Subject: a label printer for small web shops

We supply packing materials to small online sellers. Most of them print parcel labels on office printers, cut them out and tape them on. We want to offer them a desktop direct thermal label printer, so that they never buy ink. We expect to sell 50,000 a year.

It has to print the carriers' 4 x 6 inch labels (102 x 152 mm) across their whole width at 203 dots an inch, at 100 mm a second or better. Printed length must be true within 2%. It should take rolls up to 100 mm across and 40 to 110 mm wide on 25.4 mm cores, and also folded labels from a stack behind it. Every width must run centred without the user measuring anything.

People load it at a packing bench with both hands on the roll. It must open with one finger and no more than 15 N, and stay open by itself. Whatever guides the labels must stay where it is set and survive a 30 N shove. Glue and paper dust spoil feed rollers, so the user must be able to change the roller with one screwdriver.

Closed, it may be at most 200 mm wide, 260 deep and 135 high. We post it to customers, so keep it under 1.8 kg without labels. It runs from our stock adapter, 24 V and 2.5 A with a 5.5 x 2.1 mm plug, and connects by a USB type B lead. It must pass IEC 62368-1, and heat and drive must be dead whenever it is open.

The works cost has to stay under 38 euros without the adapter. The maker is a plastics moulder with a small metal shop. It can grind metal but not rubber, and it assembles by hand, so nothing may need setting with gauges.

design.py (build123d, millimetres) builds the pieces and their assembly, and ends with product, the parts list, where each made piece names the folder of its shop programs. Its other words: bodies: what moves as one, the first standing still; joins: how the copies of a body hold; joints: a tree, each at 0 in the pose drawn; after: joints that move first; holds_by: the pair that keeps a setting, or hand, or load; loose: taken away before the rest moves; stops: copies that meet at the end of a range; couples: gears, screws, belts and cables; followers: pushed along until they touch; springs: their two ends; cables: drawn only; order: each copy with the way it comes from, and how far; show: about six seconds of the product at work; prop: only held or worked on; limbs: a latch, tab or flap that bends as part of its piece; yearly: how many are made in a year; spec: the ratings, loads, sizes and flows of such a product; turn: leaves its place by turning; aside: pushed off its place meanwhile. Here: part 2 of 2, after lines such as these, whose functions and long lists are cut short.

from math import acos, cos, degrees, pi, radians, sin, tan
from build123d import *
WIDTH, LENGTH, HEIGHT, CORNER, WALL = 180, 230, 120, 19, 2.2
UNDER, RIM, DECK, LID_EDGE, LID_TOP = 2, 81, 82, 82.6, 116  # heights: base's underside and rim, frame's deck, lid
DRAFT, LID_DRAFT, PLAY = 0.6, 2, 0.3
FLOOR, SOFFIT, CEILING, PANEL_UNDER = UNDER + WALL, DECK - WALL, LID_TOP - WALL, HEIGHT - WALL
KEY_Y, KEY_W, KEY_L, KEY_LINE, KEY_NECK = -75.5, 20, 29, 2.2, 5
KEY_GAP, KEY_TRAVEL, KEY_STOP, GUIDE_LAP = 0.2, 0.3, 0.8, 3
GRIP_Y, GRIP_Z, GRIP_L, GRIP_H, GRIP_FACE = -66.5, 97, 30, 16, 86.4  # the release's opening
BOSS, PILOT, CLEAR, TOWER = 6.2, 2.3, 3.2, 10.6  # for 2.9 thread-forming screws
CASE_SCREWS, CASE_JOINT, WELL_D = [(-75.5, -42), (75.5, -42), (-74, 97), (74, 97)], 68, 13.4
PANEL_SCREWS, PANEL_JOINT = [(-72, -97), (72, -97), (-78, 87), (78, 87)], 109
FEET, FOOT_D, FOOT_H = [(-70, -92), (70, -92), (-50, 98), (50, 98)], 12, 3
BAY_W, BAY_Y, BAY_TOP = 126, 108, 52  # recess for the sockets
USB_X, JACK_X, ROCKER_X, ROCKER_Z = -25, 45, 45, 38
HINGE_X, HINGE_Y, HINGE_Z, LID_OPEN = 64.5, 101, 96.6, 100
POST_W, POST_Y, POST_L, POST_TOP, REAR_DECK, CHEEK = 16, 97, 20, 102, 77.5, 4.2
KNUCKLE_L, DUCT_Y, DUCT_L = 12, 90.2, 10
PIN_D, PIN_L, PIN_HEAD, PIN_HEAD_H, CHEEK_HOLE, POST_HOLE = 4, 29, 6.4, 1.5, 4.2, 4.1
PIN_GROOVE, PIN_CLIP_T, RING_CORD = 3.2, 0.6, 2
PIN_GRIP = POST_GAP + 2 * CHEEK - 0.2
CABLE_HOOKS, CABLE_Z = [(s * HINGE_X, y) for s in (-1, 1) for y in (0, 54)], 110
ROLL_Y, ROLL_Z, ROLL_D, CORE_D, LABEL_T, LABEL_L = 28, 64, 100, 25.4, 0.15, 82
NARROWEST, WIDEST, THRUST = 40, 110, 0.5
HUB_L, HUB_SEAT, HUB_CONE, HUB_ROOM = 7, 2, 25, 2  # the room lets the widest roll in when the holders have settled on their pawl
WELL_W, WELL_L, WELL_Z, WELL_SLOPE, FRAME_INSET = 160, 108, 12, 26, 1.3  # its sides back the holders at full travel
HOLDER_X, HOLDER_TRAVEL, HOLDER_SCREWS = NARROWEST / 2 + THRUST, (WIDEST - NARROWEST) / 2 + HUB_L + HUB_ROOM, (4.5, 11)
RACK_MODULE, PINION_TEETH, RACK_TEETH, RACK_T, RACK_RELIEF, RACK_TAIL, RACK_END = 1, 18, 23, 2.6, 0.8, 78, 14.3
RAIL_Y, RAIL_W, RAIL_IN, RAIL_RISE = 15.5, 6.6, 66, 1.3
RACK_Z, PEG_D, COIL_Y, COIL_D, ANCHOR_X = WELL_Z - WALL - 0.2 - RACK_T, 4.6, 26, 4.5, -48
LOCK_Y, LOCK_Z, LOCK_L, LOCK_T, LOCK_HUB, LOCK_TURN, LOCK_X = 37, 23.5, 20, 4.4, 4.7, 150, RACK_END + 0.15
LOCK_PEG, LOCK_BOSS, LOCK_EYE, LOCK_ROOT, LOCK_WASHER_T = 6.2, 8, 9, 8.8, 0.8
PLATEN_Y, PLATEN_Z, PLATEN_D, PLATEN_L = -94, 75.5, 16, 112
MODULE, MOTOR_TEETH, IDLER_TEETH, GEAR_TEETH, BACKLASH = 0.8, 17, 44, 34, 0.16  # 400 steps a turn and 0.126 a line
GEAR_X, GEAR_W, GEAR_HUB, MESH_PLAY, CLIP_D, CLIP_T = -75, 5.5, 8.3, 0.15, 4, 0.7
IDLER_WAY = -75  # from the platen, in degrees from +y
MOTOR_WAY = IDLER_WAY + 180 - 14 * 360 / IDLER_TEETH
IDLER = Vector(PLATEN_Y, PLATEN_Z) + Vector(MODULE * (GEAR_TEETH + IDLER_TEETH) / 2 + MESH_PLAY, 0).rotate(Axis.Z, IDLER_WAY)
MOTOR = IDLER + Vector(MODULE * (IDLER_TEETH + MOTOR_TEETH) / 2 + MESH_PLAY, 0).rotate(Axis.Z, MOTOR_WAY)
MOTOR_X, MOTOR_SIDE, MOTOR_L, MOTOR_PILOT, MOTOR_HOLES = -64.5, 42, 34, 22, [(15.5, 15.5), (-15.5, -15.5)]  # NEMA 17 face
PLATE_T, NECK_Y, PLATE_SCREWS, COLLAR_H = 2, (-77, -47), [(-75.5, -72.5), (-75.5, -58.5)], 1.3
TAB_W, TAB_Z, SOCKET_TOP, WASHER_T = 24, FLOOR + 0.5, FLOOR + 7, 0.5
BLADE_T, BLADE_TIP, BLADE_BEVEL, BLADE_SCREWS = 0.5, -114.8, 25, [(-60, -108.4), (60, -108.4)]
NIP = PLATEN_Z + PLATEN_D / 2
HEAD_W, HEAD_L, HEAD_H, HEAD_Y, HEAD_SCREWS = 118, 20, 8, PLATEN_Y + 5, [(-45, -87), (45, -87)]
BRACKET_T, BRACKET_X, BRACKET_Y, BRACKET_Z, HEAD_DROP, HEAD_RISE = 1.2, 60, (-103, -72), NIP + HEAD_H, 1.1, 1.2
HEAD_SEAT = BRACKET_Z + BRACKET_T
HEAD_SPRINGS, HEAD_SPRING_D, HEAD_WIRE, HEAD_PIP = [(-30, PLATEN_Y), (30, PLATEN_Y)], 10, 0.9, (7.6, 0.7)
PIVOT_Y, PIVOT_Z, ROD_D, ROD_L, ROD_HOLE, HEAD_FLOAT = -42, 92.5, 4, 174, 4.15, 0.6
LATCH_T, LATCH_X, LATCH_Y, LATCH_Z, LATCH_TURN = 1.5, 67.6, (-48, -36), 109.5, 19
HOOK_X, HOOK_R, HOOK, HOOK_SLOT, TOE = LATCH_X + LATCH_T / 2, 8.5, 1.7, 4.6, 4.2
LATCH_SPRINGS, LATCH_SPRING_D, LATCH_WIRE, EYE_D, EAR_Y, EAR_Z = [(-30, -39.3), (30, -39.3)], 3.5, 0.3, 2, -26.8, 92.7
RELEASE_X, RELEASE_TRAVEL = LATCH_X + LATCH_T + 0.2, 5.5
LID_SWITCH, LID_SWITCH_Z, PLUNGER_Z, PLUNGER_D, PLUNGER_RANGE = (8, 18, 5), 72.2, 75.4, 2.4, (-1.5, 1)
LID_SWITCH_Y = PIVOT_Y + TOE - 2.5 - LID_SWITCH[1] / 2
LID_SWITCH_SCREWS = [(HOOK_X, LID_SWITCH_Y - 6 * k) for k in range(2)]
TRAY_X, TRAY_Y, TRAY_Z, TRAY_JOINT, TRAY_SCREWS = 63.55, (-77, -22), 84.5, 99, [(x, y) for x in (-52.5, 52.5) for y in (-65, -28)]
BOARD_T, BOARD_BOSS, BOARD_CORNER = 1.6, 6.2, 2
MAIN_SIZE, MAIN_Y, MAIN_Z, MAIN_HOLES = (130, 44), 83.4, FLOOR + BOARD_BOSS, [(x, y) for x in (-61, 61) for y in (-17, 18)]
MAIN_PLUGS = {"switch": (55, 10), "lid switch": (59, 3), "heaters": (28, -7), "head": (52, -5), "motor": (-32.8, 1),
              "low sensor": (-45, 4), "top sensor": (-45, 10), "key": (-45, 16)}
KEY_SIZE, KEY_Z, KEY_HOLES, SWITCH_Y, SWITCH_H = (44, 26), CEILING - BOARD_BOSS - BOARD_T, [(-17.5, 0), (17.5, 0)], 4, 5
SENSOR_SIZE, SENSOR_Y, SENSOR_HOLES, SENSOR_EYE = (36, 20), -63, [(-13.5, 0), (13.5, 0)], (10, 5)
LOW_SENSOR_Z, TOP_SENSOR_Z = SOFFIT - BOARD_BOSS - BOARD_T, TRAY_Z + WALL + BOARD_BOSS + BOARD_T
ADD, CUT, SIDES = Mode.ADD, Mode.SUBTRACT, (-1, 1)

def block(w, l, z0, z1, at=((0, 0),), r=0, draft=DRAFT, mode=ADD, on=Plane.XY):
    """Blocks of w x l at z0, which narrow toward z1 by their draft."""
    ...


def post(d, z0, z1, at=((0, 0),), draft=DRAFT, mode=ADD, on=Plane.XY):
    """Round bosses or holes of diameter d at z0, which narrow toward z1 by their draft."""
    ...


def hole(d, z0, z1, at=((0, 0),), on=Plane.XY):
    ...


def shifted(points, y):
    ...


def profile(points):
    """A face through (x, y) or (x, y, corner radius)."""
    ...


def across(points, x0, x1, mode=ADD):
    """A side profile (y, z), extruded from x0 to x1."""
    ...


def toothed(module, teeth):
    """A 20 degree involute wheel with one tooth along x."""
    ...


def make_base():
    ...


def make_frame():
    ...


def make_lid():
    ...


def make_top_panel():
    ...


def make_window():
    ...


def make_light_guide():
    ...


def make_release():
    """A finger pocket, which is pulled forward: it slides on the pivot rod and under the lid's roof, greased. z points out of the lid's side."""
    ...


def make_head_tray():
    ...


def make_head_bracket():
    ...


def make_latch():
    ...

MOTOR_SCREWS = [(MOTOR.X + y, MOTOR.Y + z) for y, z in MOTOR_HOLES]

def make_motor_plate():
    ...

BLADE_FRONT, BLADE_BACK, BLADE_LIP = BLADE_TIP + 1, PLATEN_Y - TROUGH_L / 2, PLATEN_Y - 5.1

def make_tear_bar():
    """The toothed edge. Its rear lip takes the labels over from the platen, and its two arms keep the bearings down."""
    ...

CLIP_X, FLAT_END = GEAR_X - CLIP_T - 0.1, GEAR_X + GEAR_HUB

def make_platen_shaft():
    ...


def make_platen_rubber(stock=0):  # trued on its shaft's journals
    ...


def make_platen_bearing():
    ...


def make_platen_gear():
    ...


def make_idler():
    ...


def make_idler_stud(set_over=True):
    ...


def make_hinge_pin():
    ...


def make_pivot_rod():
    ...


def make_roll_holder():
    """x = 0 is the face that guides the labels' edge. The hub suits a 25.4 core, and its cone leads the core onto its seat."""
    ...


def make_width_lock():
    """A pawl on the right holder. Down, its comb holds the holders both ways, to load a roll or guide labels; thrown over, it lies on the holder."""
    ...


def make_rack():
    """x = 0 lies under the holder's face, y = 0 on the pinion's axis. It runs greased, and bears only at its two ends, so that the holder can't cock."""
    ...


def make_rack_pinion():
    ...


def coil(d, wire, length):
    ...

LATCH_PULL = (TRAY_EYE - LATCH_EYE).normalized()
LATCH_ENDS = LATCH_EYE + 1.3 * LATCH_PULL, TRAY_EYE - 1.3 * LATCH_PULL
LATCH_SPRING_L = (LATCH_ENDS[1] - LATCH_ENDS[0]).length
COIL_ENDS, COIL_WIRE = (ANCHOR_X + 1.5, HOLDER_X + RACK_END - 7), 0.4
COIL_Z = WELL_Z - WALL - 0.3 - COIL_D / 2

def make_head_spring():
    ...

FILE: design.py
def make_latch_spring():
    return coil(LATCH_SPRING_D, LATCH_WIRE, LATCH_SPRING_L)


def make_holder_spring():
    return coil(COIL_D, COIL_WIRE, COIL_ENDS[1] - COIL_ENDS[0])


def board(size, holes):
    with BuildPart() as bare:
        block(*size, 0, BOARD_T, r=BOARD_CORNER, draft=0)
        hole(CLEAR, 0, BOARD_T, holes)
    return bare.part

def make_main_board():
    return board(MAIN_SIZE, MAIN_HOLES)


def make_key_board():
    return board(KEY_SIZE, KEY_HOLES)


def make_sensor_board():
    return board(SENSOR_SIZE, SENSOR_HOLES)


# Bought parts
def make_print_head():
    with BuildPart() as head:
        across([(-HEAD_L / 2, 0), (0, 0), (2, 1.2), (HEAD_L / 2, 1.2), (HEAD_L / 2, HEAD_H), (-HEAD_L / 2, HEAD_H)], -HEAD_W / 2, HEAD_W / 2)
        block(36, 4.5, HEAD_H, HEAD_H + 5, [(0, HEAD_L / 2 - 2.5)], draft=0)  # socket
        hole(3, HEAD_H - 5.8, HEAD_H, shifted(HEAD_SCREWS, -HEAD_Y))
    return head.part


def make_motor():
    with BuildPart() as motor:
        with BuildSketch() as section:
            Rectangle(MOTOR_SIDE, MOTOR_SIDE)
            chamfer(section.vertices(), 4)
        extrude(amount=MOTOR_L)
        post(MOTOR_PILOT, -2, 0, draft=0)
        hole(5.1, -2, MOTOR_L - 4)
        hole(3, 0, 5.5, MOTOR_HOLES + [(-y, z) for y, z in MOTOR_HOLES])
    return motor.part


def make_motor_shaft():
    with BuildPart() as shaft:
        post(5, GEAR_X - MOTOR_X - 1, MOTOR_L - 4.1, draft=0)
        extrude(Pos(Z=GEAR_X - MOTOR_X - 0.5) * toothed(MODULE, MOTOR_TEETH), GEAR_W + 1.5)
    return shaft.part


def make_tact_switch():
    with BuildPart() as switch:
        block(6, 6, 0, 3.5, draft=0)
        hole(3.6, 1.5, 3.5)
    return switch.part


def make_tact_plunger():
    with BuildPart() as plunger:
        post(3.5, 1.5 + KEY_TRAVEL, SWITCH_H, draft=0)
    return plunger.part


def make_lid_switch():
    with BuildPart() as switch:
        block(*LID_SWITCH[:2], 0, LID_SWITCH[2], draft=0)
        hole(2.3, 0, LID_SWITCH[2], [(0, y - LID_SWITCH_Y) for _, y in LID_SWITCH_SCREWS])
        hole(PLUNGER_D + 0.1, -LID_SWITCH[1] / 2, 5 - LID_SWITCH[1] / 2, [(0, PLUNGER_Z - LID_SWITCH_Z)], on=Plane.XZ)
    return switch.part


def make_lid_plunger():
    with BuildPart() as plunger:
        post(PLUNGER_D, 0, 7.5 - PLUNGER_RANGE[1], draft=0)
        fillet(plunger.edges().sort_by(Axis.Z)[0], 0.8)
    return plunger.part

def make_rocker_switch():
    with BuildPart() as rocker:
        block(19, 12.7, -11, 0, draft=0)
        block(7.8, 4.8, -17.1, -11, draft=0)
        block(21, 15, 0, 2, draft=0)
        extrude(Plane.XZ * profile([(-8.3, 2), (8.3, 2), (8.3, 5.1), (-8.3, 3.1)]), 5, both=True)
    return rocker.part


def make_label_roll():
    with BuildPart() as roll:
        Cylinder(ROLL_D / 2, NARROWEST)
        Hole(CORE_D / 2)
    return roll.part


def make_label():
    with BuildPart() as label:
        block(NARROWEST, LABEL_L, 0, LABEL_T, r=2, draft=0)
    return label.part


def screw(d, length, head, high, point):
    with BuildPart() as part:
        with BuildSketch(Plane.XZ):
            tip = (0.1 * d, 0.8 * d) if point else (0.38 * d, 0.12 * d)
            Polygon((0, -length), (tip[0], -length), (d / 2, tip[1] - length), (d / 2, 0), (head / 2, 0), (head / 2, high / 2), (head / 3, high), (0, high), align=None)
        revolve()
        for w, l in (0.7, d), (d, 0.7):
            block(w, l, high, high / 2, draft=0, mode=CUT)
    return part.part


def make_washer():
    return coil(6, 1.65, 0.5)


def make_pawl_washer():
    return coil(8, 2.65, LOCK_WASHER_T)


def make_spring_washer():
    return coil(7, 1.9, WASHER_T)


def make_clip(d=9, groove=CLIP_D, t=CLIP_T):
    with BuildPart() as clip:
        add(coil(d, (d - groove) / 2, t))
        block(0.82 * groove, 6, 0, t, [(0, 3)], draft=0, mode=CUT)
    return clip.part


def make_hinge_ring():
    with BuildPart() as ring:
        Torus((PIN_D + RING_CORD) / 2, RING_CORD / 2)
    return ring.part


def make_foot():
    with BuildPart() as foot:
        post(FOOT_D, 0, -FOOT_H, draft=17.5)
    return foot.part


def along_x(x, y, z, turn=0):
    """Lays a piece's z axis along +x, turned about it from +y."""
    return Plane.YZ.location * Pos(y, z, x) * Rot(Z=turn)


FLIP = Rot(Y=180)
ROCKER_Y = BAY_Y + (ROCKER_Z - UNDER) * tan(radians(DRAFT))
PIN_X, RING_X = HINGE_X - PIN_GRIP / 2, POST_W / 2 + 0.6

if __name__ == "__main__":
    long_screw, short_screw, rack_screw = (screw(2.9, length, 5.5, 2.4, True) for length in (9.5, 8, 13))
    m3_screw, bearing, holder, rack, sensor = screw(3, 6, 5.6, 2.4, False), make_platen_bearing(), make_roll_holder(), make_rack(), make_sensor_board()
    pin, foot, head_spring, latch_spring = make_hinge_pin(), make_foot(), make_head_spring(), make_latch_spring()
    spring_washer, washer, ring, pin_clip = make_spring_washer(), make_washer(), make_hinge_ring(), make_clip(7, PIN_GROOVE, PIN_CLIP_T)
    pins = [Pos(s * PIN_X, HINGE_Y, HINGE_Z) * Rot(Y=90 * s) for s in SIDES]
    lock_end = along_x(HOLDER_X + RACK_END + LOCK_HUB + PLAY, ROLL_Y + LOCK_Y, ROLL_Z + LOCK_Z)
    switch_screw = screw(2.2, 9.5, 4.2, 1.8, True)
    head_seats, plate_seats = [Pos(*p, HEAD_SEAT) for p in HEAD_SCREWS], [Pos(*p, DECK) for p in PLATE_SCREWS]
    motor_seats = [along_x(MOTOR_X - PLATE_T, *p) * FLIP for p in MOTOR_SCREWS]
    platen = along_x(0, PLATEN_Y, PLATEN_Z, IDLER_WAY)
    sides = [Pos(Y=ROLL_Y) * Rot(Z=turn) * Pos(X=HOLDER_X) for turn in (0, 180)]
    assembly = Compound(children=[
        Location() * make_base(),  # Base-1
        Location() * make_frame(),  # Frame-1
        Location() * make_lid(),  # Lid-1
        Location() * make_top_panel(),  # Top panel-1
        Pos(0, ROLL_Y, LID_TOP) * make_window(),  # Window-1
        Pos(0, KEY_Y, LID_TOP) * make_light_guide(),  # Light guide-1
        along_x(RELEASE_X, GRIP_Y, GRIP_Z) * make_release(),  # Release-1
        Location() * make_head_tray(),  # Head tray-1
        Location() * make_head_bracket(),  # Head bracket-1
        Pos(0, HEAD_Y, NIP) * make_print_head(),  # Print head-1
        Location() * make_latch(),  # Latch-1
        along_x(0, PIVOT_Y, PIVOT_Z) * make_pivot_rod(),  # Pivot rod-1
        *[Pos(*p, HEAD_SEAT) * head_spring for p in HEAD_SPRINGS],  # Head spring
        *[Pos(X=x) * Plane(LATCH_ENDS[0], z_dir=LATCH_PULL).location * latch_spring for x, _ in LATCH_SPRINGS],  # Latch spring
        *[place * pin for place in pins],  # Hinge pin
        *[place * Pos(Z=PIN_GRIP) * Rot(Z=90 * s) * pin_clip for place, s in zip(pins, SIDES)],  # Hinge clip
        *[along_x(s * HINGE_X + way * RING_X, HINGE_Y, HINGE_Z) * ring for s in SIDES for way in SIDES],  # Hinge ring
        Pos(Z=DECK) * make_tear_bar(),  # Tear bar-1
        platen * make_platen_shaft(),  # Platen shaft-1
        platen * make_platen_rubber(),  # Platen rubber-1
        platen * Pos(Z=GEAR_X) * make_platen_gear(),  # Platen gear-1
        platen * Pos(Z=CLIP_X) * make_clip(),  # Clip-1
        *[Pos(0, PLATEN_Y, PLATEN_Z) * Rot(Z=turn) * bearing for turn in (180, 0)],  # Platen bearing
        Location() * make_motor_plate(),  # Motor plate-1
        along_x(GEAR_X, IDLER.X, IDLER.Y, IDLER_WAY + 180 + 180 / IDLER_TEETH) * make_idler(),  # Idler-1
        along_x(GEAR_X - 0.2, IDLER.X, IDLER.Y) * make_idler_stud(),  # Idler stud-1
        along_x(MOTOR_X, MOTOR.X, MOTOR.Y) * make_motor(),  # Motor-1
        along_x(MOTOR_X, MOTOR.X, MOTOR.Y, MOTOR_WAY + 180) * make_motor_shaft(),  # Motor shaft-1
        *[side * Pos(Z=ROLL_Z) * holder for side in sides],  # Roll holder
        *[side * Pos(Z=RACK_Z) * rack for side in sides],  # Rack
        Pos(0, ROLL_Y, RACK_Z) * make_rack_pinion(),  # Rack pinion-1
        Pos(0, ROLL_Y, RACK_Z - 0.7) * washer,  # Washer-1
        Pos(0, ROLL_Y, RACK_Z - 0.7) * FLIP * screw(2.2, 5, 4.2, 1.8, True),  # Pinion screw-1
        Pos(HOLDER_X + LOCK_X, ROLL_Y + LOCK_Y, ROLL_Z + LOCK_Z) * make_width_lock(),  # Width lock-1
        lock_end * make_pawl_washer(),  # Pawl washer-1
        lock_end * Pos(Z=LOCK_WASHER_T) * screw(2.2, 6.5, 4.2, 1.8, True),  # Lock screw-1
        along_x(COIL_ENDS[0], ROLL_Y + COIL_Y, COIL_Z) * make_holder_spring(),  # Holder spring-1
        Pos(0, MAIN_Y, MAIN_Z) * make_main_board(),  # Main board-1
        Pos(0, KEY_Y, KEY_Z) * make_key_board(),  # Key board-1
        Pos(0, SENSOR_Y, LOW_SENSOR_Z) * sensor,  # Sensor board-1
        Pos(0, SENSOR_Y, TOP_SENSOR_Z) * FLIP * sensor,  # Sensor board-2
        Pos(0, KEY_Y + SWITCH_Y, KEY_Z + BOARD_T) * make_tact_switch(),  # Tact switch-1
        Pos(0, KEY_Y + SWITCH_Y, KEY_Z + BOARD_T) * make_tact_plunger(),  # Tact plunger-1
        Pos(HOOK_X, LID_SWITCH_Y, LID_SWITCH_Z) * make_lid_switch(),  # Lid switch-1
        Pos(HOOK_X, PIVOT_Y + TOE, PLUNGER_Z) * Rot(X=90) * make_lid_plunger(),  # Lid plunger-1
        *[Pos(*p, LID_SWITCH_Z) * FLIP * switch_screw for p in LID_SWITCH_SCREWS],  # Switch screw

        Pos(ROCKER_X, ROCKER_Y, ROCKER_Z) * Rot(X=-90 - DRAFT) * make_rocker_switch(),  # Power switch-1
        *[Pos(*p, FOOT_H) * foot for p in FEET],  # Foot
        *[Pos(*p, CASE_JOINT - WALL) * FLIP * long_screw for p in CASE_SCREWS],  # Case screw
        *[Pos(*p, PANEL_JOINT - WALL) * FLIP * long_screw for p in PANEL_SCREWS],  # Panel screw
        *[Pos(*p, TRAY_JOINT - WALL) * FLIP * long_screw for p in TRAY_SCREWS],  # Tray screw
        *[Pos(*p, DECK + BLADE_T) * long_screw for p in BLADE_SCREWS],  # Tear bar screw
        *[side * Pos(x, RAIL_Y, RACK_Z) * FLIP * rack_screw for side in sides for x in HOLDER_SCREWS],  # Rack screw
        *[Pos(*p, MAIN_Z + BOARD_T) * short_screw for p in shifted(MAIN_HOLES, MAIN_Y)],  # Board screw
        *[Pos(*p, LOW_SENSOR_Z) * FLIP * short_screw for p in shifted(SENSOR_HOLES, SENSOR_Y)],  # Board screw
        *[Pos(*p, TOP_SENSOR_Z) * short_screw for p in shifted(SENSOR_HOLES, SENSOR_Y)],  # Board screw
        *[Pos(*p, KEY_Z) * FLIP * short_screw for p in shifted(KEY_HOLES, KEY_Y)],  # Board screw
        *[seat * Pos(Z=WASHER_T) * m3_screw for seat in head_seats],  # Head screw
        *[seat * Pos(Z=WASHER_T) * m3_screw for seat in motor_seats],  # Motor screw
        *[seat * Pos(Z=WASHER_T) * m3_screw for seat in plate_seats],  # Plate screw
        *[seat * spring_washer for seat in head_seats + motor_seats + plate_seats],  # Spring washer
        along_x(0, ROLL_Y, ROLL_Z) * make_label_roll(),  # Label roll-1
        Pos(0, BLADE_FRONT + 1 + LABEL_L / 2, NIP - LABEL_T) * make_label(),  # Label-1
    ])


def copies(name, last, first=1):
    return [f"{name}-{k}" for k in range(first, last + 1)]


def made(name, material, finish, **more):
    return {name: {"folder": name.lower().replace(" ", "_"), "material": material, "finish": finish, **more}}


def put(names, way, travel=60):
    return {"put": [names] if isinstance(names, str) else names, "from": way, "travel": travel}


def tapped(at, top, depth, way=-1):
    return [{"male": False, "d": 3, "pitch": 0.5, "from": [*p, top], "to": [*p, top + way * depth]} for p in at]


def run(body, *points):
    return [[body, list(p[:3]), p[3]] for p in points]


def cores(d, way):
    """The outward and the return lead, side by side."""
    return [{"d": d, "finish": f"{colour} plastic", "through": [[body, [x + s * d / 2, y, z], to] for body, (x, y, z), to in way]}
            for s, colour in zip(SIDES, ("red", "black"))]


def plugged(use, dx=0):
    x, y = MAIN_PLUGS[use]
    return run("base", (x + dx, MAIN_Y + y, MAIN_Z + 10, DOWN), (x + dx, MAIN_Y + y, MAIN_Z + BOARD_T, DOWN))


def over_hinge(x, y):
    """Along the lid's side in its hooks, and down through a hinge post's duct."""
    return (run("lid", (x, -6, CABLE_Z, REAR), (x, 60, CABLE_Z, REAR), (x, y - 6, 109, REAR))
            + run("base", (x, y, POST_TOP, DOWN), (x, y, 70, DOWN), (0.9 * x, y, 58, DOWN), (0.9 * x, 88, 34, DOWN)))


def beside_well(z, s=-1):
    return run("base", (70 * s, -20, z, [s, 0, 0]), (84.6 * s, -6, z, REAR), (84.6 * s, 66, z, REAR), (66 * s, 82, z + 10, [-s, 0, 0]))


def under_latch(x):
    return run("lid", (x, -54, 101, REAR), (x, -42, 99, REAR), (x, -28, 96.5, REAR))


UP, DOWN, LEFT, RIGHT, FRONT, REAR = [0, 0, 1], [0, 0, -1], [-1, 0, 0], [1, 0, 0], [0, -1, 0], [0, 1, 0]
GREY, POM, SHEET = "#4b4f54 plastic", "acetal (POM)", "galvanised steel DX51D"
STEPPER = "NEMA 17 stepper motor 42 x 34, 1.8 deg, 0.8 A a phase from a 24 V driver, with 17 tooth pinion"
TACT = "tact switch 6 x 6 x 5, 1.6 N"
DETECTOR = "plunger detector switch 18 x 8 x 5, 0.3 N, closes after 0.5 of its 2.5 travel"
PIVOT, KEY_ROOT = [0, PIVOT_Y, PIVOT_Z], KEY_Y - KEY_L / 2 + 1
HEAD_RANGE = [-degrees(HEAD_DROP / (PIVOT_Y - TRAY_Y[0])), degrees(HEAD_RISE / (PIVOT_Y - PLATEN_Y + HEAD_PIP[0] / 2))]
KEY_TURN = degrees((KEY_GAP + KEY_TRAVEL) / (KEY_Y + SWITCH_Y + 1.3 - KEY_ROOT))
LID_SHUT = -degrees((LID_EDGE - DECK) / (HINGE_Y + LENGTH / 2))

product = {
    "name": "Thermal label printer, 4 inch",
    "yearly": 50000,
    "pieces": {
        **made("Base", "ABS", GREY), **made("Lid", "ABS", GREY), **made("Frame", "ABS", "#33363a plastic"),
        **made("Top panel", "ABS", "#0b1216 gloss plastic"), **made("Window", "PC", "#b9b9be plastic"), **made("Light guide", "PC", "#a9aeb8 plastic"),
        **made("Release", "ABS", "#ff5a0a plastic"), **made("Head tray", "ABS", "#33363a plastic"), **made("Roll holder", "ABS", "#ff5a0a plastic"),
        **made("Width lock", POM, "black plastic"), **made("Rack", POM, "black plastic"), **made("Rack pinion", "PA6", "white plastic"), **made("Idler", "PA6", "white plastic"),
        **made("Platen gear", POM, "white plastic"), **made("Platen bearing", POM, "white plastic"), **made("Platen rubber", "silicone", "black rubber"),
        **made("Platen shaft", "free-cutting steel 11SMnPb30", "nickel"), **made("Pivot rod", "stainless steel 304", "stainless steel"),
        **made("Hinge pin", "cold-heading steel C10C", "zinc steel"), **made("Idler stud", "cold-heading steel C10C", "zinc steel", set=True),
        **made("Head bracket", SHEET, "zinc steel"), **made("Latch", SHEET, "zinc steel"),
        **made("Motor plate", SHEET, "zinc steel", threads=tapped(PLATE_SCREWS, SOFFIT, PLATE_T + COLLAR_H)), **made("Tear bar", "stainless steel 304", "stainless steel"),
        **made("Head spring", "spring steel", "steel"), **made("Latch spring", "spring steel", "steel"), **made("Holder spring", "spring steel", "steel"),
        **made("Main board", "FR4", "green"), **made("Key board", "FR4", "green"), **made("Sensor board", "FR4", "green"),
        "Print head": {"bought": "thermal print head 108 mm, 203 dpi, 24 V, 800 ohm dots in 4 strobes, with thermistor", "material": "aluminium 6061-T6", "finish": "aluminium", "grams": 50,
                       "threads": tapped(shifted(HEAD_SCREWS, -HEAD_Y), HEAD_H, 5.8)},
        "Motor": {"bought": STEPPER, "material": "steel", "finish": "blackened steel", "grams": 220, "threads": tapped(MOTOR_HOLES, 0, 5.5, 1)},
        "Motor shaft": {"bought": STEPPER, "material": "steel", "finish": "brass", "grams": 13},
        "Tact switch": {"bought": TACT, "material": "PA6", "finish": "black plastic", "grams": 0.2},
        "Tact plunger": {"bought": TACT, "material": "PA6", "finish": "black plastic", "grams": 0.05},
        "Lid switch": {"bought": DETECTOR, "material": "PA6", "finish": "black plastic", "grams": 1},
        "Lid plunger": {"bought": DETECTOR, "material": "PA6", "finish": "white plastic", "grams": 0.05},
        "Power switch": {"bought": "SWITCH rocker"}, "Foot": {"bought": "FOOT 12x3"}, "Clip": {"bought": "DIN6799 4"}, "Washer": {"bought": "ISO7089 M2.5"},
        "Pawl washer": {"bought": "large washer DIN 9021 M2.5, 2.7 x 8 x 0.8", "material": "steel", "finish": "zinc steel", "grams": 0.3},
        "Spring washer": {"bought": "DIN137 M3"}, "Hinge clip": {"bought": "DIN6799 3.2"}, "Hinge ring": {"bought": "ORING 4x2"},
        **{f"{use} screw": {"bought": "TAPPING 2.9x9.5"} for use in ("Case", "Panel", "Tray", "Tear bar")},
        **{f"{use} screw": {"bought": "ISO7045 M3x6"} for use in ("Head", "Motor", "Plate")},
        "Rack screw": {"bought": "TAPPING 2.9x13"}, "Board screw": {"bought": "TAPPING 2.9x8"}, "Pinion screw": {"bought": "TAPPING 2.2x5"},
        "Lock screw": {"bought": "TAPPING 2.2x6.5"}, "Switch screw": {"bought": "TAPPING 2.2x9.5"},
        "Label roll": {"bought": "thermal label roll 40 x 100, core 25.4", "material": "card", "finish": "white paper", "grams": 250, "prop": True},
        "Label": {"bought": "thermal label on its liner, 40 wide", "material": "card", "finish": "white paper", "grams": 0.5},
    },
    "bodies": {
        "base": ["Base-1", "Frame-1"],
        "lid": ["Lid-1", "Top panel-1", "Window-1", "Light guide-1", "Head tray-1", "Pivot rod-1", "Key board-1", "Sensor board-2", "Tact switch-1",
                *copies("Panel screw", 4), *copies("Tray screw", 4), *copies("Board screw", 10, 7),
                *copies("Head spring", 2), *copies("Latch spring", 2)],
        "latch": ["Latch-1"],
        "release": ["Release-1"],
        "lid plunger": ["Lid plunger-1"],
        "head": ["Head bracket-1", "Print head-1", *copies("Head screw", 2), *copies("Spring washer", 2)],
        "plunger": ["Tact plunger-1"],
        "rotor": ["Motor shaft-1"],
        "idler": ["Idler-1"],
        "platen": ["Platen shaft-1", "Platen rubber-1", "Platen gear-1", "Clip-1"],
        "right holder": ["Roll holder-1", "Rack-1", *copies("Rack screw", 2), "Pawl washer-1", "Lock screw-1"],
        "lock": ["Width lock-1"],
        "left holder": ["Roll holder-2", "Rack-2", *copies("Rack screw", 4, 3)],
        "pinion": ["Rack pinion-1"],
        "roll": ["Label roll-1"],
        "label": ["Label-1"],
    },
    "joins": [["Platen rubber-1", "Platen shaft-1", "overmould"], ["Idler stud-1", "Motor plate-1", "stake"], ["Power switch-1", "Base-1", "snap"],
              ["Clip-1", "Platen shaft-1", "snap"], ["Tact switch-1", "Key board-1", "solder"],
              *[[f"Hinge clip-{k}", f"Hinge pin-{k}", "snap"] for k in (1, 2)], *[[foot, "Base-1", "glue"] for foot in copies("Foot", 4)]],

    "joints": [
        {"name": "lid", "type": "hinge", "on": "base", "moves": "lid", "at": [0, HINGE_Y, HINGE_Z], "axis": LEFT, "range": [LID_SHUT, LID_OPEN],
         "after": {"release": RELEASE_TRAVEL}, "holds_by": ["Latch-1", "Frame-1"]},
        {"name": "release", "type": "slide", "on": "lid", "moves": "release", "at": [GRIP_FACE, GRIP_Y, GRIP_Z], "axis": FRONT, "range": [0, RELEASE_TRAVEL]},
        {"name": "latch", "type": "hinge", "on": "lid", "moves": "latch", "at": PIVOT, "axis": RIGHT, "range": [0, LATCH_TURN]},
        {"name": "lid switch", "type": "slide", "on": "base", "moves": "lid plunger", "at": [HOOK_X, LID_SWITCH_Y, PLUNGER_Z], "axis": FRONT, "range": PLUNGER_RANGE},
        {"name": "head", "type": "hinge", "on": "lid", "moves": "head", "at": PIVOT, "axis": LEFT, "range": HEAD_RANGE},
        {"name": "switch", "type": "slide", "on": "lid", "moves": "plunger", "at": [0, KEY_Y + SWITCH_Y, KEY_Z], "axis": DOWN, "range": [0, KEY_TRAVEL]},
        {"name": "motor", "type": "hinge", "on": "base", "moves": "rotor", "at": [MOTOR_X, MOTOR.X, MOTOR.Y], "axis": RIGHT},
        {"name": "idler", "type": "hinge", "on": "base", "moves": "idler", "at": [GEAR_X, IDLER.X, IDLER.Y], "axis": RIGHT},
        {"name": "platen", "type": "hinge", "on": "base", "moves": "platen", "at": [0, PLATEN_Y, PLATEN_Z], "axis": RIGHT},
        {"name": "feed", "type": "slide", "on": "base", "moves": "label", "at": [0, PLATEN_Y, NIP], "axis": FRONT, "range": [0, 60], "loose": True},
        {"name": "right holder", "type": "slide", "on": "base", "moves": "right holder", "at": [HOLDER_X, ROLL_Y + RAIL_Y, WELL_Z], "axis": RIGHT,
         "range": [0, HOLDER_TRAVEL], "after": {"lock": LOCK_TURN}, "holds_by": ["Width lock-1", "Frame-1"]},
        {"name": "lock", "type": "hinge", "on": "right holder", "moves": "lock", "at": [HOLDER_X + LOCK_X, ROLL_Y + LOCK_Y, ROLL_Z + LOCK_Z], "axis": RIGHT,
         "range": [0, LOCK_TURN], "after": {"release": RELEASE_TRAVEL, "lid": LID_OPEN}},
        {"name": "pinion", "type": "hinge", "on": "base", "moves": "pinion", "at": [0, ROLL_Y, RACK_Z], "axis": DOWN},
        {"name": "left holder", "type": "slide", "on": "base", "moves": "left holder", "at": [-HOLDER_X, ROLL_Y - RAIL_Y, WELL_Z], "axis": LEFT,
         "range": [0, HOLDER_TRAVEL]},
        {"name": "roll", "type": "hinge", "on": "base", "moves": "roll", "at": [0, ROLL_Y, ROLL_Z], "axis": RIGHT},
    ],
    "limbs": [{"name": "key", "of": "Top panel-1", "box": [[-KEY_W / 2 + 1, KEY_ROOT, KEY_Z], [KEY_W / 2 - 1, KEY_Y + KEY_L / 2 - 1, HEIGHT + 1]],
               "at": [0, KEY_ROOT, HEIGHT - 0.7], "axis": LEFT, "range": [0, KEY_TURN]}],
    "stops": [{"joint": "lid", "at": LID_OPEN, "between": ["Lid-1", "Base-1"]}, {"joint": "lid", "at": LID_SHUT, "between": ["Lid-1", "Frame-1"]},
              *[{"joint": "release", "at": at, "between": ["Release-1", "Pivot rod-1"]} for at in (0, RELEASE_TRAVEL)],
              {"joint": "lock", "at": 0, "between": ["Width lock-1", "Frame-1"]}, {"joint": "lock", "at": LOCK_TURN, "between": ["Width lock-1", "Roll holder-1"]},
              {"joint": "head", "at": HEAD_RANGE[0], "between": ["Head bracket-1", "Head tray-1"]},
              {"joint": "head", "at": HEAD_RANGE[1], "between": ["Head bracket-1", "Lid-1"]},
              {"joint": "right holder", "at": HOLDER_TRAVEL, "between": ["Rack-1", "Frame-1"]}],
    "couples": [{"follows": "idler", "drive": "motor", "ratio": -MOTOR_TEETH / IDLER_TEETH, "between": ["Idler-1", "Motor shaft-1"]},
                {"follows": "platen", "drive": "idler", "ratio": -IDLER_TEETH / GEAR_TEETH, "between": ["Platen gear-1", "Idler-1"]},
                {"follows": "feed", "drive": "platen", "ratio": radians(PLATEN_D / 2), "between": ["Label-1", "Platen rubber-1"], "friction": True},
                {"follows": "pinion", "drive": "right holder", "ratio": degrees(2 / RACK_MODULE / PINION_TEETH), "between": ["Rack pinion-1", "Rack-1"]},
                {"follows": "left holder", "drive": "pinion", "ratio": radians(RACK_MODULE * PINION_TEETH / 2), "between": ["Rack-2", "Rack pinion-1"]}],
    "followers": [{"joint": "head", "between": ["Print head-1", "Platen rubber-1"], "toward": -1},
                  {"joint": "latch", "between": ["Latch-1", "Release-1"], "toward": -1},
                  {"joint": "lid switch", "between": ["Lid plunger-1", "Latch-1"], "toward": -1},
                  {"joint": "switch", "between": ["Tact plunger-1", "key"], "toward": -1}],
    "springs": [*[{"copy": c, "from": ["head", [*p, HEAD_SEAT]], "to": ["lid", [*p, CEILING]]} for c, p in zip(copies("Head spring", 2), HEAD_SPRINGS)],
                *[{"copy": c, "from": ["latch", Vector(x, 0) + LATCH_ENDS[0]], "to": ["lid", Vector(x, 0) + LATCH_ENDS[1]]}
                  for c, (x, _) in zip(copies("Latch spring", 2), LATCH_SPRINGS)],
                {"copy": "Holder spring-1", "from": ["base", [COIL_ENDS[0], ROLL_Y + COIL_Y, COIL_Z]], "to": ["right holder", [COIL_ENDS[1], ROLL_Y + COIL_Y, COIL_Z]]}],
    "cables": [
        *cores(1.6, run("head", (9, HEAD_Y + 7.5, BRACKET_Z + 5, UP)) + run("lid", (26, -81, 101, RIGHT)) + under_latch(40) + run("lid", (48, -17, 104, RIGHT))
               + over_hinge(HINGE_X + 1.6, DUCT_Y) + plugged("heaters")),
        *cores(1.2, run("head", (-9, HEAD_Y + 7.5, BRACKET_Z + 5, UP)) + run("lid", (20, -77, 100, RIGHT)) + under_latch(36) + run("lid", (45, -14, 104, RIGHT))
               + over_hinge(HINGE_X - 2, DUCT_Y) + plugged("head")),
        {"d": 1.2, "finish": "green plastic", "through": run("head", (*HEAD_SCREWS[1], HEAD_SEAT + WASHER_T + 2.4, UP))  # earths the head
         + under_latch(44) + run("lid", (52, -18, 102, RIGHT)) + over_hinge(HINGE_X, DUCT_Y + 2.5) + plugged("heaters", 7)},
        *cores(1.2, run("lid", (-15, KEY_Y + 10, KEY_Z + BOARD_T + 1.2, REAR), (-16, -59, 105, DOWN)) + under_latch(-20) + run("lid", (-40, -17, 107, LEFT))
               + over_hinge(-HINGE_X - 1.5, DUCT_Y) + plugged("key")),
        *cores(1.2, run("base", (HOOK_X, LID_SWITCH_Y - LID_SWITCH[1] / 2, PLUNGER_Z, FRONT), (62, -62, 60, DOWN), (60, -36, 24, DOWN))
               + beside_well(14, 1) + plugged("lid switch")),
        *cores(1.2, run("lid", (0, SENSOR_Y + 8, TOP_SENSOR_Z - BOARD_T - 1.2, REAR), (0, PIVOT_Y, 88.6, REAR), (-10, -28, 96, REAR), (-36, -19, 102, LEFT))
               + over_hinge(-HINGE_X + 1.5, DUCT_Y) + plugged("top sensor")),
        *cores(1.2, run("base", (0, SENSOR_Y + 8, LOW_SENSOR_Z + BOARD_T + 1.2, REAR), (-4, -38, 62, DOWN), (-20, -32, 24, DOWN)) + beside_well(16) + plugged("low sensor")),
        *[core for s in SIDES for core in cores(1.2, run("base", (MOTOR_X + MOTOR_L - 5, MOTOR.X + 2 * s, MOTOR.Y - MOTOR_SIDE / 2, DOWN), (-42, -42, 10 + s, REAR))
                                                + beside_well(10 + s) + plugged("motor", 2.5 * s))],
        *cores(1.2, run("base", (ROCKER_X, ROCKER_Y - 17, ROCKER_Z, FRONT), (52, 89, 29, DOWN)) + plugged("switch"))],  # soldered to its tabs
    "order": [
        {"group": "drive", "steps": [
            {"put": ["Motor plate-1"]}, put("Idler-1", LEFT), put("Idler stud-1", LEFT), put(["Motor-1", "Motor shaft-1"], RIGHT),
            put("Spring washer-3", LEFT), put("Spring washer-4", DOWN), put(copies("Motor screw", 2), LEFT)]},
        {"group": "platen", "steps": [
            {"put": ["Platen shaft-1"]}, put("Platen rubber-1", RIGHT, 140),
            put("Platen bearing-1", LEFT), put("Platen bearing-2", RIGHT), put("Platen gear-1", LEFT),
            put("Clip-1", [0, sin(radians(IDLER_WAY)), -cos(radians(IDLER_WAY))], 15)]},
        {"group": "head", "steps": [{"put": ["Head bracket-1"]}, put("Print head-1", DOWN), put(copies("Spring washer", 2), UP), put(copies("Head screw", 2), UP)]},
        {"group": "tray", "steps": [
            {"put": ["Head tray-1"]}, put("Sensor board-2", UP), put(copies("Board screw", 8, 7), UP), put("@head", UP), put("Latch-1", UP), put("Pivot rod-1", LEFT, 190),
            put("Release-1", RIGHT), put(copies("Latch spring", 2), REAR)]},
        {"group": "key", "steps": [{"put": ["Key board-1"]}, put(["Tact switch-1", "Tact plunger-1"], UP)]},
        {"group": "lid", "steps": [
            {"put": ["Top panel-1"]}, put(["Window-1", "Light guide-1"], DOWN), put("Lid-1", DOWN), put(copies("Panel screw", 4), DOWN),
            put("@key", DOWN), put(copies("Board screw", 10, 9), DOWN), put(copies("Head spring", 2), DOWN),
            put("@tray", DOWN), put(copies("Tray screw", 4), DOWN)]},

        {"group": "chassis", "steps": [
            {"put": ["Frame-1"]}, put(copies("Roll holder", 2), UP, 90),
            {**put("Label roll-1", UP, 90), "aside": {"Roll holder-1": [HUB_L + 1, 0, 0], "Roll holder-2": [-HUB_L - 1, 0, 0]}},
            put(copies("Rack", 2), DOWN), put(copies("Rack screw", 4), DOWN),
            put("Rack pinion-1", DOWN), put("Washer-1", DOWN), put("Pinion screw-1", DOWN), put("Holder spring-1", DOWN),
            {"put": ["Width lock-1"], "turn": {"at": [0, ROLL_Y + LOCK_Y, ROLL_Z + LOCK_Z], "axis": RIGHT, "angle": 90}, "from": RIGHT, "travel": 60}, put("Pawl washer-1", RIGHT), put("Lock screw-1", RIGHT),
            put(["Lid switch-1", "Lid plunger-1"], DOWN, 90), put(copies("Switch screw", 2), DOWN, 90),
            put("Sensor board-1", DOWN, 90), put(copies("Board screw", 6, 5), DOWN, 90), put("@drive", DOWN, 90),
            put(copies("Spring washer", 6, 5), UP), put(copies("Plate screw", 2), UP),
            put("@platen", UP), put("Tear bar-1", UP), put(copies("Tear bar screw", 2), UP),
            put("Label-1", UP),
            put("@lid", UP, 70),
            put(copies("Hinge ring", 4), REAR),
            *[{"put": [c], "path": [[-s * (PIN_L + 3), 0, 0], [0, 0, -15.3], [0, 30, 0]]} for c, s in zip(copies("Hinge pin", 2), SIDES)],
            {"put": copies("Hinge clip", 2), "path": [[0, 0, -15.3], [0, 30, 0]]}]},
        {"put": ["Base-1"]}, {"put": ["Main board-1"], "path": [[0, -8, 0], [0, 0, 90]]}, put(copies("Board screw", 4), UP, 90), put("Power switch-1", REAR),
        put("@chassis", UP, 100), put(copies("Case screw", 4), DOWN, 90), put(copies("Foot", 4), DOWN),
    ],
    "show": [{"move": {"key": KEY_TURN}, "seconds": 0.3}, {"light": True, "move": {"key": 0}, "seconds": 0.3}, {"move": {"motor": 840}, "seconds": 1.8, "steady": True},
             {"move": {"release": RELEASE_TRAVEL}, "seconds": 0.4}, {"move": {"lid": LID_OPEN}, "seconds": 1.2}, {"move": {"lock": LOCK_TURN}, "seconds": 0.3},
             {"move": {"right holder": HOLDER_TRAVEL}, "seconds": 0.6}, {"move": {"right holder": 0}, "seconds": 0.4}, {"move": {"lid": 0}, "seconds": 1},
             {"move": {"release": 0}, "seconds": 0.2}],
    "spec": {"size": [WIDTH, LENGTH, HEIGHT], "grams": 1600, "volts": 24, "watts": 60,  # from an outside adapter
             "work": [{"drive": "release", "by": "finger", "out": "latch", "travel": 17}]},
}
